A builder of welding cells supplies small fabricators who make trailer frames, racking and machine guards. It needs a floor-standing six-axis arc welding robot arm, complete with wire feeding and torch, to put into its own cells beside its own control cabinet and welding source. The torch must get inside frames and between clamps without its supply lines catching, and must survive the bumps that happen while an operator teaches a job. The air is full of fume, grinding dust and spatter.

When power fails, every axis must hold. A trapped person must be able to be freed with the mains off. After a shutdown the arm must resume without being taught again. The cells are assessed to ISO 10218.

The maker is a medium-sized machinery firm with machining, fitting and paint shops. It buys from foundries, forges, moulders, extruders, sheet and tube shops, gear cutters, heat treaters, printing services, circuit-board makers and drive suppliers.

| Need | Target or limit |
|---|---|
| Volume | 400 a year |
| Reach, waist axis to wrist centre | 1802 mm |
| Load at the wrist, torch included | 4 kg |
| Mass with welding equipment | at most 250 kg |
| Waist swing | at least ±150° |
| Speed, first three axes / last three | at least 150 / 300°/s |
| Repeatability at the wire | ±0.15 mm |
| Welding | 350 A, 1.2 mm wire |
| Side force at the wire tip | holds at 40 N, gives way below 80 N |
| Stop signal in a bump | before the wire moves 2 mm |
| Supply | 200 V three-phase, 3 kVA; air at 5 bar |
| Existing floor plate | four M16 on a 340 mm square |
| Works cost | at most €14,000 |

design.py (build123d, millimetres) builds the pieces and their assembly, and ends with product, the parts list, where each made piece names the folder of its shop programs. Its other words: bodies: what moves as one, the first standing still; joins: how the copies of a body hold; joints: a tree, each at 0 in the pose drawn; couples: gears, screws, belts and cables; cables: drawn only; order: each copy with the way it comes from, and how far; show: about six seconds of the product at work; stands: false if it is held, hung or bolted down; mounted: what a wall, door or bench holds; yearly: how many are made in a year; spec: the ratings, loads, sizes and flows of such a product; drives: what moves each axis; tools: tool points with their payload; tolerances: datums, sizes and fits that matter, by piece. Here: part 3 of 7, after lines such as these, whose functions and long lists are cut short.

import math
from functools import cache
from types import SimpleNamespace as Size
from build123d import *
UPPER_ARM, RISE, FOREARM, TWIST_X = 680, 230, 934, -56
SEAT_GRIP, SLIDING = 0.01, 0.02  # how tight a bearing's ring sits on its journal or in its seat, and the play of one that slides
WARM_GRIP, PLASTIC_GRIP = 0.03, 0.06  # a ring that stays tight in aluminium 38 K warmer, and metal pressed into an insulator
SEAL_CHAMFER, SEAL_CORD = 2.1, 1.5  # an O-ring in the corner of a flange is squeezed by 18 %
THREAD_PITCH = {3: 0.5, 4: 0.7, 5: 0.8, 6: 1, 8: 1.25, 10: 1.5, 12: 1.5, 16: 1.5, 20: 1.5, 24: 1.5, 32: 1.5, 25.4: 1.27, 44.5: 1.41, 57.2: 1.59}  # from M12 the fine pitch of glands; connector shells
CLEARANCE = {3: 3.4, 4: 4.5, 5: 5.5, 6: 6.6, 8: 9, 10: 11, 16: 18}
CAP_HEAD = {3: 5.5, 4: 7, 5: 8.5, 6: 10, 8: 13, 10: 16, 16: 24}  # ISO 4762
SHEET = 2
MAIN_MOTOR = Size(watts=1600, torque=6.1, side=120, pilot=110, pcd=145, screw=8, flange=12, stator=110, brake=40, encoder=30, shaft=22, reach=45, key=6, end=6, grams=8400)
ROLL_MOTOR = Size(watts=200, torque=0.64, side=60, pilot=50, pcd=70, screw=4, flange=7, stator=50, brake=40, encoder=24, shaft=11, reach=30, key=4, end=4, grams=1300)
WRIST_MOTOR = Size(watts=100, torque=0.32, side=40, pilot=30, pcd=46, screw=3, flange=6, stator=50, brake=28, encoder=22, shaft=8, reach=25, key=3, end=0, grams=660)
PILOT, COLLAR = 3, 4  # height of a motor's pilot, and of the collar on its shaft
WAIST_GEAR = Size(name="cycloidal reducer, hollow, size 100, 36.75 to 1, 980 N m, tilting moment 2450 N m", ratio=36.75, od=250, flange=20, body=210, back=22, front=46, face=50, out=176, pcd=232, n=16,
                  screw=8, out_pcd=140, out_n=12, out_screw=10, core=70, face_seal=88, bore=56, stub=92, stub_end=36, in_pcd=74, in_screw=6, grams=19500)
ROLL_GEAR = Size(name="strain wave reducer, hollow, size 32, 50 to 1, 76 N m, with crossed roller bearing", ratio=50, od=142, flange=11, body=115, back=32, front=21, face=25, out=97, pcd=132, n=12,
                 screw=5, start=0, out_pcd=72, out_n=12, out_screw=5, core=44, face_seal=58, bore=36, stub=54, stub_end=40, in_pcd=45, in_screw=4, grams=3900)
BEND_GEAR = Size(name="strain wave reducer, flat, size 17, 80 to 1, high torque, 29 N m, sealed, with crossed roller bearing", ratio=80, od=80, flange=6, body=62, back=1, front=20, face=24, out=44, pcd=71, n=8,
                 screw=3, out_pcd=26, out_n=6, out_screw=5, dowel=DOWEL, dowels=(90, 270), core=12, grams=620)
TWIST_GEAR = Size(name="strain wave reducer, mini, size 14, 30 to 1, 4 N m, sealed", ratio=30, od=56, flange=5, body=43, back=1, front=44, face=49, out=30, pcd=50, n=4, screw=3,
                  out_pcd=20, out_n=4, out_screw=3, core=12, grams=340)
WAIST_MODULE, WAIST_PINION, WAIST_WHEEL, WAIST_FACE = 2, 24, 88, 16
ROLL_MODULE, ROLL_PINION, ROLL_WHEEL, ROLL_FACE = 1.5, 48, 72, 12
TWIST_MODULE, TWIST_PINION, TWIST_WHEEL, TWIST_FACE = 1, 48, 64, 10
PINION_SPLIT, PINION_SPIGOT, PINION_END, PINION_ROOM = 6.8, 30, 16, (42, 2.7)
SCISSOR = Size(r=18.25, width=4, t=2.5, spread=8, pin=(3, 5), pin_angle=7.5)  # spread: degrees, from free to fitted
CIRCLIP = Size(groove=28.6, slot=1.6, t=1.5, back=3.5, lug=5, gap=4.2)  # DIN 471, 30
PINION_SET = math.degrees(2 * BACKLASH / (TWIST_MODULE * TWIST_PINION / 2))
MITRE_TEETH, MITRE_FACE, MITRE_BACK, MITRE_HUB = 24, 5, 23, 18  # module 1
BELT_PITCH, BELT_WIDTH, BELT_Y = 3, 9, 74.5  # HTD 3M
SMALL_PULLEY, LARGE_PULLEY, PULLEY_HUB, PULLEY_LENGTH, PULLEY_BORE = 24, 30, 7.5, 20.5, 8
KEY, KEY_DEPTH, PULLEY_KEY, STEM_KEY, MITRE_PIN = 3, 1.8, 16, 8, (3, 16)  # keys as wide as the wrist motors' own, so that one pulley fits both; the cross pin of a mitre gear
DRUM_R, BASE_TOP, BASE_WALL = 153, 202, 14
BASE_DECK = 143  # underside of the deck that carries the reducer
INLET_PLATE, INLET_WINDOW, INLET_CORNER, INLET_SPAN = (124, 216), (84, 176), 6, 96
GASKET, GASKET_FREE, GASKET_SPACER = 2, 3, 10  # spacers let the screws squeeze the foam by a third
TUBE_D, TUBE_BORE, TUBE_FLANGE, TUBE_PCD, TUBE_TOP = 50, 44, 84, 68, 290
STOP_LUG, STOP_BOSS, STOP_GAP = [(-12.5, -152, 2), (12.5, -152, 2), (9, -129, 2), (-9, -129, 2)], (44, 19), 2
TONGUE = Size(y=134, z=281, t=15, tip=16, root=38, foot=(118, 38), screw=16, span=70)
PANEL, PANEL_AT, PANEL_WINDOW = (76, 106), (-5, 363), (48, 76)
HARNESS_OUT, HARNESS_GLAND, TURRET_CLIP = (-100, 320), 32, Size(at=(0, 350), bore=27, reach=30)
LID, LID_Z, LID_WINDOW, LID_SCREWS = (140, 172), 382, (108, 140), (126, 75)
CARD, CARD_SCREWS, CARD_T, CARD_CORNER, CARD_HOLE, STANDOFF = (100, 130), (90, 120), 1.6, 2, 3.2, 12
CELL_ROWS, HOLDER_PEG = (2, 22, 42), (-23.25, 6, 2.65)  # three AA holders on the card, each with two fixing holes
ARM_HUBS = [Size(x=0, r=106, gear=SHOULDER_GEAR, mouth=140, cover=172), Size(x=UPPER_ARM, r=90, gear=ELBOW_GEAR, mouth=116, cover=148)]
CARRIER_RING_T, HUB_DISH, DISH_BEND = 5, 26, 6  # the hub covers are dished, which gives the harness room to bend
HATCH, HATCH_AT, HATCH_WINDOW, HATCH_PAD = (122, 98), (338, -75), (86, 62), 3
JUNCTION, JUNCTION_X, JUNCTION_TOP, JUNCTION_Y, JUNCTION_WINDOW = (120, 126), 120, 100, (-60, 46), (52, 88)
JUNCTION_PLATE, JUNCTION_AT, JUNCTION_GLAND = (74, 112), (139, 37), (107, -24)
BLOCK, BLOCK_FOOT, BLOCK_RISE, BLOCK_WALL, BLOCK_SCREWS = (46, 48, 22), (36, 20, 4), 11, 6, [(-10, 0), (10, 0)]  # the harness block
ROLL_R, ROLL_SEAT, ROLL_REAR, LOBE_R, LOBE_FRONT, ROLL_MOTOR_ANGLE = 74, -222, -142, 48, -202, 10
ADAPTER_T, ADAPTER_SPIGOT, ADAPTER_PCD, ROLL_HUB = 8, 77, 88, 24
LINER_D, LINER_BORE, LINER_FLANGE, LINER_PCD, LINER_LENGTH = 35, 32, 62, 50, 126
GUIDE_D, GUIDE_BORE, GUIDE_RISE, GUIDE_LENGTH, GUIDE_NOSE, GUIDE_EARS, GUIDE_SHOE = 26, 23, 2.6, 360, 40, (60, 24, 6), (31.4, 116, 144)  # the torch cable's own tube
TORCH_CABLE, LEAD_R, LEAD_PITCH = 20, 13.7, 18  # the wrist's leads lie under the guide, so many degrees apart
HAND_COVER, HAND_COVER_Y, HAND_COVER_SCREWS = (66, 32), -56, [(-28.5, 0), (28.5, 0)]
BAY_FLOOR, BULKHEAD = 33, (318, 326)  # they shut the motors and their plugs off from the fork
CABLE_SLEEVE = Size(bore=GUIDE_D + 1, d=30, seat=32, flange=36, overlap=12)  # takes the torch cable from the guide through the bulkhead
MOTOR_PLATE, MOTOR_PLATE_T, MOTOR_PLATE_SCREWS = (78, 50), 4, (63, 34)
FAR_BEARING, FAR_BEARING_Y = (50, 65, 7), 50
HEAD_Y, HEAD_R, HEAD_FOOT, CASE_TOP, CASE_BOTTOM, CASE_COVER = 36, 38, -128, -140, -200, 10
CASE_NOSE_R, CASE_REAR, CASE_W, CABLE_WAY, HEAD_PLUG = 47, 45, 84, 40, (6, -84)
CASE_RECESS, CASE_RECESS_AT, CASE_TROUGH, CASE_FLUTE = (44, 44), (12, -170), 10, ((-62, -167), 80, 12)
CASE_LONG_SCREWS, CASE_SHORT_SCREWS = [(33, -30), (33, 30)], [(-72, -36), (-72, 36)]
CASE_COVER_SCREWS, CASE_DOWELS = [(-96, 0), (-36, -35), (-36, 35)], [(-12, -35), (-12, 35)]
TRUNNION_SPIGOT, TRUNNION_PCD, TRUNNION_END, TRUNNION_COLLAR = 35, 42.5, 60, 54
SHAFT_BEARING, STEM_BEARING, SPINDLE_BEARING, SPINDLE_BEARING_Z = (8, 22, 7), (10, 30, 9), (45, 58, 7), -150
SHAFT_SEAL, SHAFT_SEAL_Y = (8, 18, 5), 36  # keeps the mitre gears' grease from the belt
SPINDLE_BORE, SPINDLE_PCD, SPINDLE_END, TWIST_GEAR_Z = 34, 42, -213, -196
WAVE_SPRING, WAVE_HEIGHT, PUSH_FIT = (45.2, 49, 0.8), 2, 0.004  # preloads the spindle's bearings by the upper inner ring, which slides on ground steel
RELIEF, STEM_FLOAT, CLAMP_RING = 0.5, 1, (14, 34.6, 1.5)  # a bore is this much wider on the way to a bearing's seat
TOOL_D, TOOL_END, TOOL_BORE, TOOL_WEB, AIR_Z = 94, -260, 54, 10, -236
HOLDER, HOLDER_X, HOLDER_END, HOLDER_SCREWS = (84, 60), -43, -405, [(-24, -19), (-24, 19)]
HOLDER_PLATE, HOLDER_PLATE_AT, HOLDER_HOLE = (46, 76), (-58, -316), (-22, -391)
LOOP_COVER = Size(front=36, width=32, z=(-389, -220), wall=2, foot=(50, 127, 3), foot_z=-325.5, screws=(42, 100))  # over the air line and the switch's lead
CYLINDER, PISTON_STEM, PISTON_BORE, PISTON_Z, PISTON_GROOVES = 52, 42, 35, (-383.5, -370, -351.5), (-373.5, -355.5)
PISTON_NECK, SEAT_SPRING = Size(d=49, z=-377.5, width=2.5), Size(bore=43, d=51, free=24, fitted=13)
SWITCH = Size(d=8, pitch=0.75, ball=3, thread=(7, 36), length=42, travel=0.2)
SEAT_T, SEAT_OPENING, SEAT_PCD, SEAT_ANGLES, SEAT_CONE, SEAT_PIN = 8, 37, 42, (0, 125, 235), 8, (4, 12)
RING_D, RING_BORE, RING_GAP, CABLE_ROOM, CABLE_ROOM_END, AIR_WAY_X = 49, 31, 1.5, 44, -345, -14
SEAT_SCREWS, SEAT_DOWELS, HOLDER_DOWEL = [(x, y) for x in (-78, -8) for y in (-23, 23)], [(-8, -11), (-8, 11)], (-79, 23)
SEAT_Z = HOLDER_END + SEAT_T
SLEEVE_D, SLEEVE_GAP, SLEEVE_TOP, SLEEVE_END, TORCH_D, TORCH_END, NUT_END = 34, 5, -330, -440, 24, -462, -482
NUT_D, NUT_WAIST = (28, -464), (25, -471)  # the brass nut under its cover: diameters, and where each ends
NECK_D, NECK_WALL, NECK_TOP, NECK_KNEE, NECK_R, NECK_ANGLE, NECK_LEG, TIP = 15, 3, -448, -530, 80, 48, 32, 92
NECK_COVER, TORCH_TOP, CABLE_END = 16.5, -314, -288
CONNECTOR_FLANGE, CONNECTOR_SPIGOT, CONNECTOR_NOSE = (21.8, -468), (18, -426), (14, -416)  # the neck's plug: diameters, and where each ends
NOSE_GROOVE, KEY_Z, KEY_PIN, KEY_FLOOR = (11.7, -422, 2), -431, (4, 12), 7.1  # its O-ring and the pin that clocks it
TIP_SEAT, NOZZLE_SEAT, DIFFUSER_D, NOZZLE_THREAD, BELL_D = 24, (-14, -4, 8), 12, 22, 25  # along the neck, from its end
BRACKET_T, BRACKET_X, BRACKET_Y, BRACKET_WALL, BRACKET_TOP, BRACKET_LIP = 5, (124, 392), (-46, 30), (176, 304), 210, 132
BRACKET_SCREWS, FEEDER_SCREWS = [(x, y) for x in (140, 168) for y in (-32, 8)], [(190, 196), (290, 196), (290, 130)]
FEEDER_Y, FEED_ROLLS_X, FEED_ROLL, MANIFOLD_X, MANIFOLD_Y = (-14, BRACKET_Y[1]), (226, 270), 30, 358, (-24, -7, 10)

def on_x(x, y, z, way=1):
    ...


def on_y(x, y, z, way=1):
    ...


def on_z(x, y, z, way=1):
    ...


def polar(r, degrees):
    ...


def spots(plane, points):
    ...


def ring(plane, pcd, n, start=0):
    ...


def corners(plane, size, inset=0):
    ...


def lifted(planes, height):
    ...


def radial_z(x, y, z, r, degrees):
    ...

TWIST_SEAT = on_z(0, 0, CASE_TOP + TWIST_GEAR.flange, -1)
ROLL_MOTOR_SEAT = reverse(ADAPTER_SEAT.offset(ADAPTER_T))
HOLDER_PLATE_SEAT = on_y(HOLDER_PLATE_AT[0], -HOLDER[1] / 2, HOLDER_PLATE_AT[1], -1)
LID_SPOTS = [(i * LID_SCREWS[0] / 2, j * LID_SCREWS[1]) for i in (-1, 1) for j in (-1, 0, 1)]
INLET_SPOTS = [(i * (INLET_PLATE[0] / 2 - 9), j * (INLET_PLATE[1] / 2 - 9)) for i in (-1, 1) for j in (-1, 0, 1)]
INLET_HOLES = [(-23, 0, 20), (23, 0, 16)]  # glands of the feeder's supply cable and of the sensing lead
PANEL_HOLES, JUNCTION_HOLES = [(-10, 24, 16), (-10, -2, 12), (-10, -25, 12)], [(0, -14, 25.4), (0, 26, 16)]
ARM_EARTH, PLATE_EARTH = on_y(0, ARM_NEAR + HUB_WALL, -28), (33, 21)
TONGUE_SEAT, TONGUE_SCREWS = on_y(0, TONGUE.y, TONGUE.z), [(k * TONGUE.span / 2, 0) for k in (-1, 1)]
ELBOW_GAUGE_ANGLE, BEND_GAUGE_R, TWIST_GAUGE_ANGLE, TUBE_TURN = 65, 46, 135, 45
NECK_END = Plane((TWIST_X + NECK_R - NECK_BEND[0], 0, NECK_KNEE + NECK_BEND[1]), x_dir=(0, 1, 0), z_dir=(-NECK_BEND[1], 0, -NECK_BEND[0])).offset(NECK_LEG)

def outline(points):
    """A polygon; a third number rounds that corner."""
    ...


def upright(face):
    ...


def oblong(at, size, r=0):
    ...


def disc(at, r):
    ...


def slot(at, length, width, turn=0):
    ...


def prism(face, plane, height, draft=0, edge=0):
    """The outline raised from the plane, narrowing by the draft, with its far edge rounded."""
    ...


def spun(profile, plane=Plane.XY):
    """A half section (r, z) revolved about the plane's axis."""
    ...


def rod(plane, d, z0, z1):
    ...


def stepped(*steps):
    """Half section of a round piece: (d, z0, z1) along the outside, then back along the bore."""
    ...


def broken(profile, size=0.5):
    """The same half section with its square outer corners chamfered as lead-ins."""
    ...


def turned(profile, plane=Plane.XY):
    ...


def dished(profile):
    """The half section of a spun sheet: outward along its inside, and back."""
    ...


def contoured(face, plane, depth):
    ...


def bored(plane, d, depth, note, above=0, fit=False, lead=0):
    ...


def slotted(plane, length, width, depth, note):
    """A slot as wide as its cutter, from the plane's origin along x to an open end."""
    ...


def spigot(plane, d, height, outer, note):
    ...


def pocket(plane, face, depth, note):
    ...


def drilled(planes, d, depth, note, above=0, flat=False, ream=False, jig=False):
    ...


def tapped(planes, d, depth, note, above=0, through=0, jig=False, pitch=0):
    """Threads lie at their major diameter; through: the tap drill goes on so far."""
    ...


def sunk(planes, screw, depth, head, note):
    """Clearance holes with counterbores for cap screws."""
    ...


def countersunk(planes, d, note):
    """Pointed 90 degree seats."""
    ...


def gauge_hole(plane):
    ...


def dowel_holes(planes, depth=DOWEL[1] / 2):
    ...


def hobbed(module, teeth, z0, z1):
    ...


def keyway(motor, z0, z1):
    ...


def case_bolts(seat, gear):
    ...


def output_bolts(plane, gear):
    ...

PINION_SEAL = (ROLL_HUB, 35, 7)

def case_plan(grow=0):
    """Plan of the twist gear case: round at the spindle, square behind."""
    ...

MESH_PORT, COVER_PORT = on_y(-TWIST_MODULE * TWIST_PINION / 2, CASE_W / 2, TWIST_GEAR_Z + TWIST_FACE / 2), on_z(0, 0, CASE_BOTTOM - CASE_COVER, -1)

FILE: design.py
@cache
def make_twist_case():
    gear, top, bottom = TWIST_GEAR, on_z(0, 0, CASE_TOP), on_z(0, 0, CASE_BOTTOM, -1)
    spindle, height = on_z(TWIST_X, 0, CASE_BOTTOM, -1), CASE_TOP - CASE_BOTTOM
    with BuildPart() as case:
        contoured(case_plan(), top, height)
        bored(top, gear.body, height - 16, "seat of the twist reducer", fit=True)
        tapped(case_bolts(top, gear), gear.screw, 9, "reducer screws")
        tapped(spots(top, CASE_SHORT_SCREWS), 4, 12, "screws from the head")
        drilled(spots(top, CASE_DOWELS), 4, 8, "dowels", ream=True)
        drilled(spots(top, CASE_LONG_SCREWS), CLEARANCE[5], height + 1, "long screws")
        bored(spindle, TWIST_MODULE * (TWIST_WHEEL + 6), 18, "room for the wheel")
        bored(bottom, TWIST_MODULE * (TWIST_PINION + 6), 18, "room for the pinion")
        bored(spindle.offset(-18), SPINDLE_BEARING[1] + RELIEF, SPINDLE_BEARING_Z - SPINDLE_BEARING[2] - CASE_BOTTOM - 18, "way to the upper bearing", fit=True)
        bored(on_z(TWIST_X, 0, SPINDLE_BEARING_Z - SPINDLE_BEARING[2], -1), SPINDLE_BEARING[1] - WARM_GRIP, SPINDLE_BEARING[2], "seat of the upper bearing")
        bored(on_z(TWIST_X, 0, SPINDLE_BEARING_Z, -1), SPINDLE_BEARING[1] - 5, CASE_TOP - SPINDLE_BEARING_Z + 1, "way for the spindle")
        tapped([MESH_PORT], 6, 8, "grease inlet", through=34, jig=True)
        tapped([on_z(x, y, CASE_BOTTOM, -1) for x, y in CASE_COVER_SCREWS], 4, 10, "cover screws")
        drilled([on_z(x, y, CASE_BOTTOM, -1) for x, y in CASE_DOWELS], 4, 8, "dowels", ream=True)
        for way in (-1, 1):
            side = on_y(CASE_RECESS_AT[0], way * CASE_W / 2, CASE_RECESS_AT[1], way)
            pocket(side, oblong((0, 0), CASE_RECESS, 5), 3, "recess")
            for k in (-1, 1):  # the round barrel that stands between these troughs has a flat top
                pocket(side.offset(-3), oblong((k * (CASE_RECESS[0] - CASE_TROUGH - 1) / 2, 0), (CASE_TROUGH, CASE_RECESS[1] - 1), 4.5), 4, "trough")
            (x, z), length, width = CASE_FLUTE
            pocket(on_y(x, way * CASE_NOSE_R, z, way), slot((0, 0), length, width), CASE_NOSE_R - CASE_W / 2 + 1, "flute")
    return case.part


@cache
def make_twist_cover():
    top, spindle = on_z(0, 0, CASE_BOTTOM), on_z(TWIST_X, 0, CASE_BOTTOM)
    with BuildPart() as cover:
        contoured(case_plan(), top, CASE_COVER)
        bored(spindle, FAR_BEARING[1] - WARM_GRIP, FAR_BEARING[2], "seat of the lower bearing", fit=True)
        bored(spindle.offset(-FAR_BEARING[2]), FAR_BEARING[1] - 5, CASE_COVER - FAR_BEARING[2] + 1, "way for the spindle")
        drilled(spots(top, CASE_LONG_SCREWS), CLEARANCE[5], CASE_COVER + 1, "long screws")
        drilled(spots(top, CASE_DOWELS), 4, CASE_COVER + 2, "dowels", ream=True)
        sunk([on_z(x, y, CASE_BOTTOM - CASE_COVER, -1) for x, y in CASE_COVER_SCREWS], 4, CASE_COVER + 1, 4.5, "cover screws")
        bored(top, PINION_SPIGOT + 6, 2, "room for the pinion's spigot")
        tapped([COVER_PORT], 10, CASE_COVER + 2, "grease outlet", pitch=1, jig=True)
        gauge_hole(radial_z(TWIST_X, 0, CASE_BOTTOM - CASE_COVER / 2, CASE_NOSE_R, TWIST_GAUGE_ANGLE))
    return cover.part


# ================================================================ turned pieces of the drives
@cache
def make_waist_cable_tube():
    top = TUBE_TOP - BASE_DECK
    with BuildPart() as tube:
        turned(broken(stepped((TUBE_FLANGE, -8, 0), (TUBE_D - 0.04, 0, top), (TUBE_BORE, top, -8)), 1))
        drilled(ring(on_z(0, 0, -8, -1), TUBE_PCD, 4, 45), CLEARANCE[5], 9, "screws")
    return tube.part


def spur_wheel(module, teeth, width, gear, recess, bore):
    """A wheel that is centred on a reducer's input and screwed to it; z = 0 lies on the input's end."""
    with BuildPart() as wheel:
        web = width - recess - gear.in_screw - 0.5
        turned(broken(stepped((module * (teeth + 2), -recess, width - recess), (gear.in_pcd + 2.5 * gear.in_screw, width - recess, web), (bore, web, 0), (gear.stub + 0.04, 0, -recess))))
        drilled(ring(on_z(0, 0, web), gear.in_pcd, 6), CLEARANCE[gear.in_screw], web + 1, "screws")
        hobbed(module, teeth, -recess, width - recess)
    return wheel.part


@cache
def make_waist_wheel():
    return spur_wheel(WAIST_MODULE, WAIST_WHEEL, WAIST_FACE, WAIST_GEAR, 3, WAIST_GEAR.bore)


@cache
def make_roll_wheel():
    return spur_wheel(ROLL_MODULE, ROLL_WHEEL, ROLL_FACE, ROLL_GEAR, 2, ROLL_GEAR.bore - 0.6)


WAIST_PINION_END = MAIN_MOTOR.reach + 1
ROLL_PINION_END = ROLL_MOTOR_SEAT.origin.X - ROLL_SEAT - ROLL_GEAR.stub_end + 2


def motor_pinion(module, teeth, width, motor, end, hub):
    """A keyed pinion that stands on the collar of the motor's shaft; z = 0 is the motor's flange."""
    with BuildPart() as pinion:
        turned(broken(stepped((hub, COLLAR, end - width), (module * (teeth + 2), end - width, end), (motor.shaft, end, COLLAR))))
        keyway(motor, COLLAR, end)
        hobbed(module, teeth, end - width, end)
    return pinion.part


@cache
def make_waist_pinion():
    return motor_pinion(WAIST_MODULE, WAIST_PINION, WAIST_FACE + 2, MAIN_MOTOR, WAIST_PINION_END, 38)


@cache
def make_roll_pinion():
    return motor_pinion(ROLL_MODULE, ROLL_PINION, ROLL_FACE, ROLL_MOTOR, ROLL_PINION_END, ROLL_HUB)


PINION_HEIGHT = TWIST_SEAT.origin.Z - TWIST_GEAR.face - TWIST_GEAR_Z
CIRCLIP_Z, SCISSOR_Z = PINION_HEIGHT + 0.05, PINION_SPLIT + (PINION_ROOM[1] - SCISSOR.t) / 2
SCISSOR_PINS = [on_z(*polar(SCISSOR.r, k * SCISSOR.pin_angle), z) for k, z in ((1, PINION_SPLIT), (-1, PINION_HEIGHT))]  # in the pinion and in its half
SCISSOR_START = SCISSOR.pin_angle + math.degrees(math.asin(SCISSOR.pin[0] / 2 / SCISSOR.r))
SCISSOR_ARC = 360 - 2 * SCISSOR_START + PINION_SET


@cache
def make_twist_pinion():
    gear, teeth = TWIST_GEAR, PINION_HEIGHT - TWIST_FACE
    with BuildPart() as pinion:  # z = 0 lies on the reducer's output
        turned(broken(stepped((TWIST_MODULE * (TWIST_PINION + 2), teeth, PINION_SPLIT), (PINION_SPIGOT - SLIDING, PINION_SPLIT, PINION_END), (8, PINION_END, 0), (gear.out + 0.04, 0, -1.5),
                              (gear.out + 3, -1.5, teeth)), 0.3))
        add(spun(stepped((PINION_SPIGOT, CIRCLIP_Z, CIRCLIP_Z + CIRCLIP.slot), (CIRCLIP.groove, CIRCLIP_Z + CIRCLIP.slot, CIRCLIP_Z))), mode=Mode.SUBTRACT)
        sunk(output_bolts(on_z(0, 0, PINION_END), gear), gear.out_screw, PINION_END + 1, PINION_END - PINION_HEIGHT + 5, "screws")
        drilled(SCISSOR_PINS[:1], SCISSOR.pin[0], PINION_SPLIT - teeth + 1, "spring pin", jig=True)
        hobbed(TWIST_MODULE, TWIST_PINION, teeth, PINION_SPLIT)
    return pinion.part


@cache
def make_twist_pinion_half():
    room, floor = PINION_ROOM[0], PINION_SPLIT + PINION_ROOM[1]
    with BuildPart() as half:
        turned(broken(stepped((TWIST_MODULE * (TWIST_PINION + 2), PINION_SPLIT, PINION_HEIGHT), (PINION_SPIGOT, PINION_HEIGHT, floor), (room, floor, PINION_SPLIT)), 0.3))
        drilled(SCISSOR_PINS[1:], SCISSOR.pin[0], PINION_HEIGHT - floor + 1, "spring pin", jig=True)
        hobbed(TWIST_MODULE, TWIST_PINION, PINION_SPLIT, PINION_HEIGHT)
    return half.part


@cache
def make_scissor_spring():
    """As fitted: its ends bear on the outer sides of the two pins. It is stressed to 710 MPa."""
    with BuildPart() as spring:
        with BuildSketch(Plane.XZ):
            with Locations((SCISSOR.r, SCISSOR.t / 2)):
                Rectangle(SCISSOR.width, SCISSOR.t)
        revolve(axis=Axis.Z, revolution_arc=SCISSOR_ARC)
    return spring.part


TOOL_DOWEL, WAVE_SPRING_Z = polar(SPINDLE_PCD / 2, 30), SPINDLE_BEARING_Z - SPINDLE_BEARING[2] - WAVE_HEIGHT


@cache
def make_twist_spindle():
    upper, lower, teeth, shoulder = SPINDLE_BEARING, FAR_BEARING, TWIST_GEAR_Z + TWIST_FACE, WAVE_SPRING_Z
    with BuildPart() as spindle:
        turned(broken(stepped((lower[0] + SEAT_GRIP, SPINDLE_END, CASE_BOTTOM), (lower[0] + 3.6, CASE_BOTTOM, TWIST_GEAR_Z), (TWIST_MODULE * (TWIST_WHEEL + 2), TWIST_GEAR_Z, teeth),
                              (upper[0] + 5, teeth, shoulder), (upper[0] - PUSH_FIT, shoulder, CASE_TOP - 3), (SPINDLE_BORE, CASE_TOP - 3, SPINDLE_END)), 0.4))
        tapped(ring(on_z(0, 0, SPINDLE_END, -1), SPINDLE_PCD, 6), 4, 10, "tool flange: six M4 on a 42 circle")
        drilled([on_z(*TOOL_DOWEL, SPINDLE_END, -1)], 4, 6, "dowel", ream=True)
        hobbed(TWIST_MODULE, TWIST_WHEEL, TWIST_GEAR_Z, teeth)
    return spindle.part


@cache
def make_cable_bush():
    """Lines the spindle and the tool flange for the torch cable. Its flange is captive under the head."""
    seat, mouth, end, bore = CASE_TOP - 3, CASE_TOP - 0.5, SPINDLE_END - TOOL_WEB, SPINDLE_BORE - 7
    with BuildPart() as bush:
        turned(broken([*stepped((SPINDLE_BORE - 0.4, end, seat - 21), (SPINDLE_BORE + 0.08, seat - 20, seat), (SPINDLE_BEARING[0] - 2, seat, mouth)), (bore / 2 + 3, mouth), (bore / 2, seat - 5), (bore / 2, end)]))
    return bush.part


@cache
def make_trunnion():
    inner, outer, width = SHAFT_BEARING
    collar, end = FAR_BEARING_Y + FAR_BEARING[2], TRUNNION_END
    with BuildPart() as trunnion:  # z is measured from the middle of the head
        turned(broken(stepped((TRUNNION_SPIGOT - 0.04, MITRE_BACK, HEAD_Y), (FAR_BEARING[0] + SEAT_GRIP, HEAD_Y, collar), (TRUNNION_COLLAR, collar, end), (outer - SEAT_GRIP, end, end - width),
                              (outer - 4, end - width, SHAFT_SEAL_Y + 3), (SHAFT_SEAL[1] - 4, SHAFT_SEAL_Y + 3, SHAFT_SEAL_Y), (SHAFT_SEAL[1], SHAFT_SEAL_Y, MITRE_BACK + width),
                              (outer - SEAT_GRIP, MITRE_BACK + width, MITRE_BACK)), 0.4))
        drilled(ring(on_z(0, 0, end), TRUNNION_PCD, 4, 45), CAP_HEAD[4] + 0.4, 2.5, "counterbores", flat=True)
        drilled(ring(on_z(0, 0, end - 2.5), TRUNNION_PCD, 4, 45), CLEARANCE[4], end - HEAD_Y - 2, "screws", flat=True)
    return trunnion.part


PULLEY_Y = BELT_Y + (PULLEY_LENGTH - PULLEY_HUB) / 2 - PULLEY_LENGTH  # where the hubs begin
MITRE_PIN_Z = MITRE_BACK - 4
STEM_END = TWIST_SEAT.origin.Z + 12  # top of the twist reducer's input hub
PULLEY_KEY_Z, STEM_KEY_Z = PULLEY_Y + 1, 0.5 - STEM_END


def key_seat(z):
    """The floor of a keyseat on +x, at the middle of its first round end."""
    return Plane((PULLEY_BORE / 2 - KEY_DEPTH, 0, z + KEY / 2), x_dir=(0, 0, 1), z_dir=(1, 0, 0))


def key_and_pin_holes(z, length):
    slotted(key_seat(z).offset(KEY_DEPTH), length - KEY, KEY, KEY_DEPTH, "keyseat")
    drilled([on_x(PULLEY_BORE / 2, 0, MITRE_PIN_Z)], MITRE_PIN[0], PULLEY_BORE + 1, "cross pin", jig=True)


@cache
def make_cross_shaft():
    start, end = MITRE_TEETH / 2 - 2, PULLEY_Y + PULLEY_LENGTH
    with BuildPart() as shaft:
        turned(broken([(0, start), (PULLEY_BORE / 2, start), (PULLEY_BORE / 2, end), (0, end)]))
        key_and_pin_holes(PULLEY_KEY_Z, PULLEY_KEY)
    return shaft.part


@cache
def make_stem_shaft():
    """Its bearing alone locates it: the keyed end slides in the reducer's hub."""
    start, shoulder, neck, end = MITRE_TEETH / 2 - 2, MITRE_BACK + STEM_BEARING[2], -STEM_END - STEM_FLOAT, 9.5 - STEM_END
    with BuildPart() as shaft:  # z runs down from the bend axis
        turned(broken([(0, start), *stepped((PULLEY_BORE, start, MITRE_BACK), (STEM_BEARING[0], MITRE_BACK, shoulder), (14, shoulder, neck), (PULLEY_BORE - SLIDING, neck, end)), (0, end)], 0.3))
        key_and_pin_holes(STEM_KEY_Z, STEM_KEY)
    return shaft.part


@cache
def make_roll_liner():
    with BuildPart() as liner:  # z runs forward from the rear of the gear case
        turned(broken(stepped((LINER_FLANGE, -6, 0), (LINER_D - 0.04, 0, LINER_LENGTH), (LINER_BORE, LINER_LENGTH, -6)), 0.5))
        drilled(ring(on_z(0, 0, -6, -1), LINER_PCD, 4, 45), CLEARANCE[4], 7, "screws")
        tapped(ring(on_z(0, 0, -6, -1), LINER_PCD, 2), 4, 7.5, "screws of the cable guide")
    return liner.part


def guide_run(d):
    """Above the leads as far as the shoe's end; from there it drifts onto the roll axis."""
    drift, nose = GUIDE_SHOE[2], GUIDE_LENGTH - GUIDE_NOSE
    axis = on_z(0, -GUIDE_RISE, 0)
    return [rod(axis, d, -GUIDE_EARS[2], drift), Solid.extrude(axis.offset(drift) * disc((0, 0), d / 2), (0, GUIDE_RISE, nose - drift)), rod(Plane.XY, d, nose, GUIDE_LENGTH)]


@cache
def make_cable_guide():
    """Stands still, and parts the torch cable from the wrist's leads. These are laid into the liner first, and tied into the shoe at its mouth. Its nose runs in the wrist's cable sleeve."""
    axis, (length, width, ear), (shoe_d, z0, z1) = on_z(0, -GUIDE_RISE, 0), GUIDE_EARS, GUIDE_SHOE
    bore = GUIDE_BORE / 2
    with BuildPart() as guide:  # z runs forward from the liner's flange, and y down
        add(prism(slot((0, 0), length, width), Plane.XY, -ear))
        add(spun([(0, z0), (shoe_d / 2, z0, 2), (shoe_d / 2, z1, 2), (0, z1)]))
        add(prism(outline([(0, 0), polar(40, 90 - 2.3 * LEAD_PITCH), polar(40, 90 + 2.3 * LEAD_PITCH)]), Plane.XY.offset(-ear), z1 + ear), mode=Mode.SUBTRACT)  # way for the leads
        add(guide_run(GUIDE_D))
        add(guide_run(GUIDE_BORE), mode=Mode.SUBTRACT)
        for mouth in (axis.offset(-ear), on_z(0, 0, GUIDE_LENGTH, -1)):
            add(spun([(0, 0), (bore + 0.6, 0), (bore, 3), (0, 3)], mouth), mode=Mode.SUBTRACT)
        add([rod(p, CLEARANCE[4], -ear, 0) for p in ring(Plane.XY, LINER_PCD, 2)], mode=Mode.SUBTRACT)
    return guide.part


GUIDE_END = ROLL_REAR + 6 - GUIDE_LENGTH


@cache
def make_cable_sleeve():
    sleeve, mouth, end = CABLE_SLEEVE, BULKHEAD[0] - BULKHEAD[1] - 2, FOREARM + GUIDE_END + CABLE_SLEEVE.overlap - BULKHEAD[1]
    bore = sleeve.bore / 2
    with BuildPart() as tube:  # z runs back from the bulkhead
        turned(broken([*stepped((sleeve.seat + 0.06, mouth, 0), (sleeve.flange, 0, 3), (sleeve.d, 3, end)), (bore + 0.8, end), (bore, end - 3), (bore, mouth + 4), (bore + 1.2, mouth)]))
    return tube.part

@cache
def make_motor_adapter():
    motor = ROLL_MOTOR
    with BuildPart() as adapter:  # z = 0 lies on the gear case
        turned(broken(stepped((ADAPTER_SPIGOT - 0.04, -5, 0), (2 * LOBE_R - 1, 0, ADAPTER_T), (motor.pilot, ADAPTER_T, ADAPTER_T - PILOT - 1),
                              (PINION_SEAL[1] - 6, ADAPTER_T - PILOT - 1, PINION_SEAL[2] - 5), (PINION_SEAL[1], PINION_SEAL[2] - 5, -5))))
        drilled(ring(on_z(0, 0, ADAPTER_T), ADAPTER_PCD, 4), CLEARANCE[4], ADAPTER_T + 1, "screws", flat=True)
        tapped(ring(on_z(0, 0, ADAPTER_T), motor.pcd, 4, 45), motor.screw, 8.5, "motor screws")
    return adapter.part


@cache
def make_roll_ring():
    gear = ROLL_GEAR
    r, top = ROLL_R + 0.5, gear.front
    with BuildPart() as cover:  # z = 0 is the reducer's seat
        turned([(gear.od / 2 + 0.3, 0.5), (r, 0.5), (r, top - 5), (r - 2, top), (gear.body / 2 + 0.3, top), (gear.body / 2 + 0.3, gear.flange), (gear.od / 2 + 0.3, gear.flange)])
        sunk(case_bolts(on_z(0, 0, top), gear), gear.screw, top - gear.flange + 1, 5.5, "reducer screws")
        gauge_hole(radial_z(0, 0, gear.flange + 2, r, 270 - TUBE_TURN))
    return cover.part


# ================================================================ torch
TOOL_GLAND = on_x(TOOL_D / 2, 0, AIR_Z)


@cache
def make_tool_flange():
    top, r = SPINDLE_END + 2, TOOL_D / 2
    with BuildPart() as flange:
        turned(broken([(r, top), (r, TOOL_END + 12), (r - 2, TOOL_END + 10), (r - 2, TOOL_END), *stepped((TOOL_BORE, TOOL_END, SPINDLE_END - TOOL_WEB), (SPINDLE_BORE, SPINDLE_END - TOOL_WEB, SPINDLE_END),
                                                                                                 (FAR_BEARING[0] + 0.04, SPINDLE_END, top))], 0.6))
        drilled(ring(on_z(0, 0, SPINDLE_END - TOOL_WEB, -1), SPINDLE_PCD, 6), CLEARANCE[4], TOOL_WEB + 1, "screws into the spindle")
        drilled([on_z(*TOOL_DOWEL, SPINDLE_END - TOOL_WEB, -1)], 4, TOOL_WEB + 2, "dowel", ream=True)
        tapped([TOOL_GLAND], 16, 12, "gland of the air tube and the switch's lead", through=r - TOOL_BORE / 2 + 2, jig=True)
        dowel_holes([on_z(HOLDER_DOWEL[0] - TWIST_X, HOLDER_DOWEL[1], TOOL_END, -1)], 8)
        gauge_hole(radial_z(0, 0, SPINDLE_END - 5, r, TWIST_GAUGE_ANGLE))
        tapped([on_z(x - TWIST_X, y, TOOL_END, -1) for x, y in HOLDER_SCREWS], 6, 14, "holder screws")
    return flange.part


HOLDER_SIDE, CYLINDER_TOP, HOLDER_BOLT_Z = HOLDER_X + HOLDER[0] / 2, PISTON_Z[1] + SEAT_SPRING.fitted, TOOL_END - 30
LOOP_FOOT = on_x(HOLDER_SIDE, 0, LOOP_COVER.foot_z)
LOOP_SCREWS = corners(LOOP_FOOT, LOOP_COVER.screws)
HOLDER_PORT, AIR_WAY, AIR_CROSSING = on_x(HOLDER_SIDE, 0, TOOL_END - 40), on_z(AIR_WAY_X, 0, TOOL_END), on_x(HOLDER_SIDE, 0, CYLINDER_TOP - 2.8)
# The switch is screwed in until it opens, backed off by a quarter turn, and locked by its nut. Its ball then rests on the piston's cone.
SWITCH_Z = PISTON_NECK.z + SWITCH.ball / 2 * (math.sqrt(2) - 1) - SWITCH.travel
SWITCH_TIP, SWITCH_PORT = on_x(TWIST_X + PISTON_NECK.d / 2 + SWITCH.travel, 0, SWITCH_Z), on_x(HOLDER_SIDE, 0, SWITCH_Z)


@cache
def make_torch_holder():
    """The cylinder of the crash cut-out."""
    top, axis, foot = on_z(0, 0, TOOL_END + 6), on_z(TWIST_X, 0, TOOL_END), on_z(TWIST_X, 0, SEAT_Z, -1)
    with BuildPart() as holder:
        contoured(oblong((HOLDER_X, 0), HOLDER, 5), top, TOOL_END + 6 - SEAT_Z)
        spigot(axis, TOOL_BORE - 0.06, 6, 132, "pilot")
        bored(axis.offset(6), CABLE_ROOM, TOOL_END + 6 - CABLE_ROOM_END, "room for the cable's end")
        bored(foot, CYLINDER, CYLINDER_TOP - SEAT_Z, "cylinder", fit=True)
        bored(on_z(TWIST_X, 0, CYLINDER_TOP, -1), PISTON_STEM, CABLE_ROOM_END - CYLINDER_TOP + 1, "way for the piston's stem", fit=True)
        drilled([on_z(x, y, SEAT_Z, -1) for x, y in HOLDER_SCREWS], 11, HOLDER_BOLT_Z - SEAT_Z, "ways for the screws", flat=True)
        drilled([on_z(x, y, TOOL_END) for x, y in HOLDER_SCREWS], CLEARANCE[6], 31, "screws")
        dowel_holes([on_z(*HOLDER_DOWEL, TOOL_END)])
        dowel_holes([on_z(x, y, SEAT_Z, -1) for x, y in SEAT_DOWELS])
        tapped([on_z(x, y, SEAT_Z, -1) for x, y in SEAT_SCREWS], 4, 11, "screws of the seat")
        pocket(HOLDER_PLATE_SEAT, oblong((0, 0), (30, 48), 6).moved(Pos(2, 6)), 20, "hand hole to the cable's end")
        tapped(corners(HOLDER_PLATE_SEAT, HOLDER_PLATE, 5), 3, 6, "plate screws")
        tapped(LOOP_SCREWS, 3, 6, "loop cover screws", jig=True)
        tapped([AIR_WAY], 12, 10, "air way", through=TOOL_END - AIR_CROSSING.origin.Z + 2)
        tapped([HOLDER_PORT], 5, 6, "air port", through=12, jig=True)
        tapped([AIR_CROSSING], 6, 7.5, "air way to the cylinder", through=31, jig=True)
        drilled([SWITCH_PORT], SWITCH.ball + 1, 30, "way for the switch's plunger", jig=True)
        tapped([SWITCH_PORT], SWITCH.d, 25, "switch", through=26, pitch=SWITCH.pitch, jig=True)
        tapped([on_y(HOLDER_HOLE[0], -HOLDER[1] / 2, HOLDER_HOLE[1], -1)], 4, 8, "accessory hole", jig=True)
    return holder.part


@cache
def make_loop_cover():
    """Keeps clamps off the air line and the switch's lead. Its foot lies on the holder, and its upper end closes round the tool flange."""
    (low, high), (width, height, t), wall = LOOP_COVER.z, LOOP_COVER.foot, LOOP_COVER.wall
    middle, length, back_x = (low + high) / 2, high - low, TWIST_X + TOOL_D / 2 - 3
    with BuildPart() as cover:
        contoured(oblong((0, 0), (LOOP_COVER.width, length), 8), on_x(LOOP_COVER.front, 0, middle), LOOP_COVER.front - back_x)
        fillet(cover.faces().sort_by(Axis.X)[-1].edges(), 3)
        pocket(on_x(back_x, 0, TOOL_END + 0.5 - length / 2, -1), oblong((0, 0), (LOOP_COVER.width + 10, length)), HOLDER_SIDE - back_x, "step over the holder")
        contoured(oblong((0, 0), (width, height), 5), LOOP_FOOT.offset(t), t)
        pocket(on_z(TWIST_X, 0, high), disc((0, 0), TOOL_D / 2 + 0.5), high - TOOL_END, "way for the tool flange")
        pocket(on_x(back_x, 0, middle, -1), oblong((0, 0), (LOOP_COVER.width - 2 * wall, length - 2 * wall), 6), LOOP_COVER.front - wall - back_x, "room for the loop")
        drilled(lifted(LOOP_SCREWS, t), CLEARANCE[3], t + 1, "screws")
    return cover.part


def piston_grooves():
    """Diameter and lower edge of each; they are 2 wide, and squeeze the O-rings by 20 %."""
    return [(bore - 1.6 * SEAL_CORD, z) for bore, z in zip((CYLINDER, PISTON_STEM), PISTON_GROOVES)]


@cache
def make_cut_out_piston():
    (low, step, high), neck = PISTON_Z, PISTON_NECK
    with BuildPart() as piston:
        turned(broken(stepped((CYLINDER - 0.08, low, step), (PISTON_STEM - 0.08, step, high), (PISTON_BORE, high, low))))
        add([spun(stepped((CYLINDER, z, z + 2), (d, z + 2, z))) for d, z in piston_grooves()], mode=Mode.SUBTRACT)
        add(spun([(CYLINDER / 2, neck.z - (CYLINDER - neck.d) / 2), (CYLINDER / 2, neck.z + neck.width), *stepped((neck.d, neck.z + neck.width, neck.z))]), mode=Mode.SUBTRACT)  # cone for the switch
    return piston.part


RING_Z = (SEAT_Z + RING_GAP, PISTON_Z[0])
RING_SET_SCREW = on_x(-RING_D / 2, 0, sum(RING_Z) / 2, -1)
SEAT_PIN_Z = SEAT_Z - SEAT_CONE / 2 + SEAT_PIN[0] / 2 * (math.sqrt(2) - 1)  # the tip of a pin that bears in its cone
SEAT_SPOTS = [polar(SEAT_PCD / 2, angle) for angle in SEAT_ANGLES]


@cache
def make_cut_out_ring():
    with BuildPart() as carrier:
        turned(broken(stepped((RING_D, *RING_Z), (RING_BORE, *RING_Z[::-1]))))
        drilled([on_z(x, y, RING_Z[0], -1) for x, y in SEAT_SPOTS], SEAT_PIN[0], 7.5, "seat pins", ream=True)
        tapped([RING_SET_SCREW], 4, (RING_D - RING_BORE) / 2 + 1.5, "set screw", jig=True)
    return carrier.part


@cache
def make_cut_out_seat():
    top, axis = on_z(0, 0, SEAT_Z), on_z(TWIST_X, 0, SEAT_Z)
    with BuildPart() as seat:
        contoured(oblong((HOLDER_X, 0), HOLDER, 5), top, SEAT_T)
        bored(axis, SEAT_OPENING, SEAT_T + 1, "way for the torch")
        drilled(spots(axis, SEAT_SPOTS), SEAT_PIN[0] / 2, SEAT_CONE / 2 + 1, "pilots of the seats")
        countersunk(spots(axis, SEAT_SPOTS), SEAT_CONE, "seats of the pins")
        dowel_holes(spots(top, SEAT_DOWELS), SEAT_T + 2)
        sunk([on_z(x, y, HOLDER_END, -1) for x, y in SEAT_SCREWS], 4, SEAT_T + 1, 4.5, "screws")
    return seat.part


KEY_SEAT = on_y(0, KEY_FLOOR + 0.3, KEY_Z)
SET_SCREW_TIP = RING_BORE / 2 - 1.3


@cache
def make_torch_sleeve():
    """Insulates the torch from the robot."""
    shoulder = HOLDER_END - SLEEVE_GAP
    with BuildPart() as sleeve:
        turned(broken([(21, SLEEVE_END), (23, shoulder), *stepped((SLEEVE_D, shoulder, RING_Z[0]), (RING_BORE + PLASTIC_GRIP, *RING_Z), (TORCH_D + 4, RING_Z[1], SLEEVE_TOP), (TORCH_D, SLEEVE_TOP, SLEEVE_END))]))
        drilled([on_y(0, 22, KEY_Z)], KEY_PIN[0], 12, "key pin", jig=True)
        drilled([RING_SET_SCREW.offset((RING_BORE - RING_D) / 2)], 4.2, 1, "seat of the set screw", above=1, jig=True)
    return sleeve.part


CABLE_THREAD, NUT_THREAD = (16, 13), TORCH_END - 2.5


@cache
def make_torch_body():
    (d, depth), (spigot_d, spigot_end), (nose_d, nose_end) = CABLE_THREAD, CONNECTOR_SPIGOT, CONNECTOR_NOSE
    with BuildPart() as body:
        outside = stepped((TORCH_D, TORCH_END, SLEEVE_END - 5), (TORCH_D - 2.4, SLEEVE_END - 5, SLEEVE_END - 1), (TORCH_D + PLASTIC_GRIP, SLEEVE_END - 1, SLEEVE_TOP), (TORCH_D + 4, SLEEVE_TOP, TORCH_TOP))
        socket, way = stepped((d - THREAD_PITCH[d], TORCH_TOP, TORCH_TOP - depth - 3)), [(5, TORCH_TOP - depth - 3, 0), (5, nose_end + 1, 0)]
        turned(broken(outside + socket + way + stepped((nose_d, nose_end + 1, spigot_end + 0.5), (spigot_d, spigot_end + 0.5, TORCH_END)), 0.4))
        add(rod(Plane.XY, d, TORCH_TOP, TORCH_TOP - depth), mode=Mode.SUBTRACT)  # M16 x 1.5, for the torch cable
        drilled([on_y(0, TORCH_D / 2, KEY_Z)], KEY_PIN[0], 5, "key pin", above=0.5, jig=True)
    return body.part


@cache
def make_neck_connector():
    """The hand nut draws its flange onto the torch body, and the welding current passes there."""
    (flange_d, seat), (spigot_d, spigot_end), (nose_d, nose_end), (groove_d, low, width) = CONNECTOR_FLANGE, CONNECTOR_SPIGOT, CONNECTOR_NOSE, NOSE_GROOVE
    with BuildPart() as connector:
        turned(broken(stepped((flange_d, seat, TORCH_END), (spigot_d - 0.05, TORCH_END, spigot_end), (nose_d - 0.05, spigot_end, nose_end), (8, nose_end, NECK_TOP), (NECK_D + 0.06, NECK_TOP, seat)), 0.3))
        add(spun(stepped((nose_d, low, low + width), (groove_d, low + width, low))), mode=Mode.SUBTRACT)  # O-ring groove
        slotted(Plane((0, spigot_d / 2, KEY_Z - 2), x_dir=(0, 0, 1), z_dir=(0, 1, 0)), spigot_end - KEY_Z + 5, KEY_PIN[0], spigot_d / 2 - KEY_FLOOR, "key slot")
    return connector.part


@cache
def make_hand_nut():
    """Brass on brass, so that it stays tight as the torch warms."""
    top, seat, (d, step), (waist, end) = SLEEVE_END - 2, CONNECTOR_FLANGE[1], NUT_D, NUT_WAIST
    with BuildPart() as nut:
        turned(broken(stepped((waist, end, step), (d + PLASTIC_GRIP, step, top), (TORCH_D - 1.5, top, seat), (NECK_COVER + 2, seat, end)), 0.4))
        add(rod(Plane.XY, TORCH_D, top, NUT_THREAD), mode=Mode.SUBTRACT)  # M24 x 1.5
    return nut.part


@cache
def make_hand_nut_cover():
    top, (d, step), (waist, end) = SLEEVE_END - 0.5, NUT_D, NUT_WAIST
    with BuildPart() as cover:
        turned(broken([(14, NUT_END), (18, top - 13.5), (18, top), *stepped((d, top, step), (waist + 0.4, step, end - 0.5), (NECK_COVER + 2, end - 0.5, NUT_END))], 0.4))
    return cover.part


def along_neck(top, short, d, bore):
    """A tube that follows the neck from a height to just short of its end."""
    start, knee, leg = (TWIST_X, 0, top), (TWIST_X, 0, NECK_KNEE), NECK_END.offset(-NECK_LEG).origin
    with BuildPart() as tube:
        with BuildLine():
            Line(start, knee)
            TangentArc(knee, leg, tangent=(0, 0, -1))
            Line(leg, NECK_END.offset(-short).origin)
        with BuildSketch(on_z(*start)):
            Circle(d / 2)
            Circle(bore / 2, mode=Mode.SUBTRACT)
        sweep()
    return tube.part


@cache
def make_torch_neck():
    return along_neck(NECK_TOP, 0, NECK_D, NECK_D - 2 * NECK_WALL)


@cache
def make_gas_diffuser():
    nose, shoulder = DIFFUSER_D - 1.4, NOZZLE_SEAT[2]
    with BuildPart() as diffuser:  # M12 x 1 for the nozzle seat
        turned(broken(stepped((NECK_D - 2 * NECK_WALL - 0.06, -12, 0), (DIFFUSER_D, 0, shoulder), (nose, shoulder, TIP_SEAT), (5, TIP_SEAT, -12)), 0.3))
        drilled([on_z(0, 0, -12, -1)], 6.5, 26, "way for the gas, round the liner", jig=True)
        tapped([on_z(0, 0, TIP_SEAT)], 6, 9, "contact tip", through=11)
        drilled([Plane((*polar(nose / 2, angle), 13), z_dir=(*polar(1, angle), 0)) for angle in range(0, 360, 90)], 2, 3.5, "gas holes", jig=True)
    return diffuser.part


@cache
def make_gas_nozzle():
    (_, shoulder, high), end = NOZZLE_SEAT, TIP - NECK_LEG
    with BuildPart() as nozzle:
        turned([(BELL_D / 2, shoulder), (BELL_D / 2, high + 4), (9.5, high + 9), (9.5, end - 14), (8, end), *stepped((14.4, end, high + 3), (NOZZLE_THREAD - 1, high + 3, shoulder))])
        add(rod(Plane.XY, NOZZLE_THREAD, shoulder, high + 1.5), mode=Mode.SUBTRACT)  # M22 x 1
    return nozzle.part


# ================================================================ sheet
def plate(face, thickness, holes=(), windows=()):
    """A flat blank on z = 0; holes are (x, y, d)."""
    with BuildPart() as blank:
        with BuildSketch():
            add(face)
            for x, y, d in holes:
                with Locations((x, y)):
                    Circle(d / 2, mode=Mode.SUBTRACT)
            for window in windows:
                add(window, mode=Mode.SUBTRACT)
        extrude(amount=thickness)
    return blank.part


def holes_at(planes, d):
    return [(p.origin.X, p.origin.Y, d) for p in planes]


# MIL-DTL-5015 shells 36, 28 and 16: power and encoders can't be crossed
INLET_SOCKET, ENCODER_SOCKET, FEEDER_SOCKET = Size(d=57.2, flange=66, plug=62, back=12), Size(d=44.5, flange=56, plug=50, back=12), Size(d=25.4, flange=36, plug=34, back=16)


@cache
def make_inlet_plate():
    sockets = [(0, k * INLET_SPAN / 2, socket.d + 0.5) for k, socket in ((-1, INLET_SOCKET), (1, ENCODER_SOCKET))]
    glands = [(x, y, d + 0.4) for x, y, d in INLET_HOLES]
    return plate(oblong((0, 0), INLET_PLATE, INLET_CORNER), SHEET + 1, holes_at(spots(Plane.XY, INLET_SPOTS), CLEARANCE[5]) + sockets + glands + [(*PLATE_EARTH, CLEARANCE[4])])


@cache
def make_inlet_gasket():
    return plate(oblong((0, 0), INLET_PLATE, INLET_CORNER), GASKET_FREE, holes_at(spots(Plane.XY, INLET_SPOTS), GASKET_SPACER + 0.5), [oblong((0, 0), INLET_WINDOW, INLET_CORNER)])


@cache
def make_box_lid():
    return plate(oblong((0, 0), LID, 6), SHEET, holes_at(spots(Plane.XY, LID_SPOTS), CLEARANCE[4]) + holes_at(corners(Plane.XY, CARD_SCREWS), CLEARANCE[3]))


@cache
def make_side_panel():
    return plate(oblong((0, 0), PANEL, 4), SHEET, holes_at(corners(Plane.XY, PANEL, 8), CLEARANCE[4]) + [(x, y, d + 0.3) for x, y, d in PANEL_HOLES])


def hub_cover(hub):
    eye, rim, slip = HARNESS_GLAND / 2 + 0.2, hub.cover / 2, SHEET * math.tan(math.radians(22.5))
    foot, small, large = hub.mouth / 2 - 2, DISH_BEND, DISH_BEND + SHEET
    crown = foot - HUB_DISH
    with BuildPart() as cover:  # a 45 degree dish; z = 0 lies on the hub
        dished([(eye, HUB_DISH), (crown, HUB_DISH, small), (foot, 0, large), (rim, 0), (rim, SHEET), (foot + slip, SHEET, small), (crown + slip, HUB_DISH + SHEET, large), (eye, HUB_DISH + SHEET)])
        drilled(ring(Plane.XY.offset(SHEET), hub.cover - 14, 6), CLEARANCE[5], SHEET + 1, "screws", jig=True)
    return cover.part


@cache
def make_shoulder_hub_cover():
    return hub_cover(ARM_HUBS[0])


@cache
def make_elbow_hub_cover():
    return hub_cover(ARM_HUBS[1])


@cache
def make_arm_hatch():
    return plate(oblong((0, 0), HATCH, 7), SHEET, holes_at(corners(Plane.XY, HATCH, 8), CLEARANCE[4]))


@cache
def make_junction_plate():
    return plate(oblong((0, 0), JUNCTION_PLATE, 4), SHEET, holes_at(corners(Plane.XY, JUNCTION_PLATE, 6), CLEARANCE[4]) + [(x, y, d + 0.4) for x, y, d in JUNCTION_HOLES])


@cache
def make_holder_plate():
    return plate(oblong((0, 0), HOLDER_PLATE, 3), 1, holes_at(corners(Plane.XY, HOLDER_PLATE, 5), CLEARANCE[3]))


@cache
def make_hand_hole_cover():
    """Carries the wrist motors' sockets, which come out with it."""
    return plate(oblong((0, 0), HAND_COVER, 5), SHEET, holes_at(spots(Plane.XY, HAND_COVER_SCREWS + BLOCK_SCREWS), CLEARANCE[4]))


@cache
def make_bend_clamp_ring():
    """Spreads the load of the bend output's six screws, 9 kN each, over the casting: they hold 105 N m by friction."""
    bore, od, t = CLAMP_RING
    return plate(disc((0, 0), od / 2), t, [(0, 0, bore), *holes_at(output_bolts(Plane.XY, BEND_GEAR), CLEARANCE[BEND_GEAR.out_screw])])


def carrier_ring(hub):
    gear, od = hub.gear, hub.mouth - 8
    return plate(disc((0, 0), od / 2), CARRIER_RING_T, [(0, 0, 2 * gear.out_pcd - od), *holes_at(output_bolts(Plane.XY, gear), CLEARANCE[gear.out_screw])])


@cache
def make_shoulder_clamp_ring():
    """Twelve bolts of 38 kN hold 3800 N m by friction; the drive's peak is 1960."""
    return carrier_ring(ARM_HUBS[0])


@cache
def make_elbow_clamp_ring():
    """Nine bolts of 24 kN hold 1500 N m by friction; the drive's peak is 800."""
    return carrier_ring(ARM_HUBS[1])


@cache
def make_stop_tongue():
    """Tapered, so that it yields along its length; the origin lies between its screws."""
    (w, h), tip = TONGUE.foot, BASE_TOP + STOP_GAP - TONGUE.z
    half = [(TONGUE.tip / 2, tip, 2), (TONGUE.root / 2, -h / 2, 6), (w / 2, -h / 2, 6), (w / 2, h / 2, 6)]
    return plate(outline(half + [(-x, y, r) for x, y, r in half[::-1]]), TONGUE.t, [(x, y, CLEARANCE[TONGUE.screw]) for x, y in TONGUE_SCREWS])


@cache
def make_motor_plate():
    slots = [slot((p.origin.X, p.origin.Y), CLEARANCE[4] + 3, CLEARANCE[4]) for p in corners(Plane.XY, MOTOR_PLATE_SCREWS)]  # they tension the belt
    return plate(oblong((0, 0), MOTOR_PLATE, 5.5), MOTOR_PLATE_T, [(0, 0, WRIST_MOTOR.pilot + 0.3)] + holes_at(ring(Plane.XY, WRIST_MOTOR.pcd, 4, 45), CLEARANCE[3]), slots)


MANIFOLD_SCREWS = [(MANIFOLD_X + k * 18, 7) for k in (-1, 1)]


def bracket_shelf():
    (x0, x1), near, root = BRACKET_X, BRACKET_Y[0], BRACKET_Y[1] - BRACKET_T
    side = [(x0, near, 5), (300, near, 12), (310, -6, 12), (x1, -6, 5), (x1, root), (x0, root)]
    return plate(outline(side), BRACKET_T, [(x, y, CLEARANCE[6]) for x, y in BRACKET_SCREWS + MANIFOLD_SCREWS])


def bracket_wall():
    """Carries the feeder, and runs on as a lip that stiffens the shelf from end to end."""
    (x0, x1), (w0, w1), root = BRACKET_X, BRACKET_WALL, JUNCTION_TOP + 2 * BRACKET_T
    side = [(x0, root), (x1, root), (x1, BRACKET_LIP, 8), (w1, BRACKET_LIP, 10), (w1, BRACKET_TOP, 8), (w0, BRACKET_TOP, 8), (w0, BRACKET_LIP, 10), (x0, BRACKET_LIP, 8)]
    return plate(outline(side), BRACKET_T, [(x, z, CLEARANCE[6]) for x, z in FEEDER_SCREWS])


@cache
def make_feeder_bracket():
    t, far, z = BRACKET_T, BRACKET_Y[1], JUNCTION_TOP
    with BuildPart() as bracket:
        add(bracket_shelf().moved(Pos(0, 0, z)))
        with BuildSketch(Plane.YZ.offset(BRACKET_X[0])):
            with BuildLine():
                inner = CenterArc((far - t, z + 2 * t), t, -90, 90)
                outer = CenterArc((far - t, z + 2 * t), 2 * t, -90, 90)
                Line(inner @ 0, outer @ 0)
                Line(inner @ 1, outer @ 1)
            make_face()
        extrude(amount=BRACKET_X[1] - BRACKET_X[0])
        add(bracket_wall().moved(on_y(0, far + t, 0, -1).location))
    return bracket.part


@cache
def make_battery_card():
    pegs = [on_z(side * HOLDER_PEG[0], row + side * HOLDER_PEG[1], 0) for row in CELL_ROWS for side in (1, -1)]
    return plate(oblong((0, 0), CARD, CARD_CORNER), CARD_T, holes_at(corners(Plane.XY, CARD_SCREWS), CARD_HOLE) + holes_at(pegs, HOLDER_PEG[2]))


# ================================================================ bought: motors and reducers
def holed(tools):
    add(list(tools), mode=Mode.SUBTRACT)


def motor_section(motor):
    """Square, with the corners scalloped to clear the flange screws."""
    with BuildSketch() as section:
        Rectangle(motor.side - 2, motor.side - 2)
        with PolarLocations(motor.pcd / 2 + motor.screw, 4, 45):
            Circle(CAP_HEAD[motor.screw] / 2 + motor.screw + 1, mode=Mode.SUBTRACT)
        Circle(motor.pcd / 2 + 1, mode=Mode.INTERSECT)
    return upright(section.face())


def motor_stator(motor):
    with BuildPart() as stator:  # z = 0 is the flange's face, the shaft points along z
        add(prism(oblong((0, 0), (motor.side, motor.side), motor.screw * 1.3), Plane.XY, -motor.flange))
        add(prism(motor_section(motor), Plane.XY, -motor.stator))
        add(spun(broken(stepped((motor.pilot - 0.03, 0, PILOT), (motor.shaft + 4.1, PILOT, 0)))))
        holed([rod(Plane.XY, motor.side / 2 + 1, -motor.stator, -motor.flange - 4), rod(Plane.XY, motor.shaft + 4.1, -motor.stator, 0)])
        holed(rod(p, CLEARANCE[motor.screw] if motor.end else motor.screw, -motor.flange, 0) for p in ring(Plane.XY, motor.pcd, 4, 45))
    return stator.part


def motor_rotor(motor):
    tail, d = -motor.stator - motor.brake - motor.encoder / 2, motor.shaft
    with BuildPart() as rotor:
        add(spun([(0, tail), *stepped((d / 2, tail, -motor.stator - motor.brake / 2), (motor.side * 0.6, -motor.stator - motor.brake / 2, -motor.stator - motor.brake / 2 + 3),  # brake disc
                                      (d + 4, -motor.stator - motor.brake / 2 + 3, 6 - motor.stator), (motor.side / 2, 6 - motor.stator, -motor.flange - 4.1),  # magnets
                                      (d + 4, -motor.flange - 4.1, COLLAR), (d, COLLAR, motor.reach - 0.5)), (d / 2 - 0.5, motor.reach), (0, motor.reach)]))
        add(prism(slot((0, (motor.reach + COLLAR) / 2), motor.reach - COLLAR - 6, motor.key - 0.02, 90), Plane.YZ, d / 2 + 0.4 * motor.key))
        if motor.end:
            holed([rod(Plane.XY, motor.end, motor.reach - 3 * motor.end, motor.reach)])
    return rotor.part


def socket_reach(motor):
    return motor.side / 2 - 1 + min(motor.side / 10, 10)


def motor_socket(motor, z):
    """On the main motors a keyed socket; on the smaller ones the outlet of a flying lead, which leaves along the motor's side and ends in a plug."""
    width = motor.side / 4
    return prism(outline([(-width / 2, -6), (width / 2, -6), (width / 2, 4), (width / 2 - 2, 6), (-width / 2, 6)]), on_x(motor.side / 3, 0, z), socket_reach(motor) - motor.side / 3)
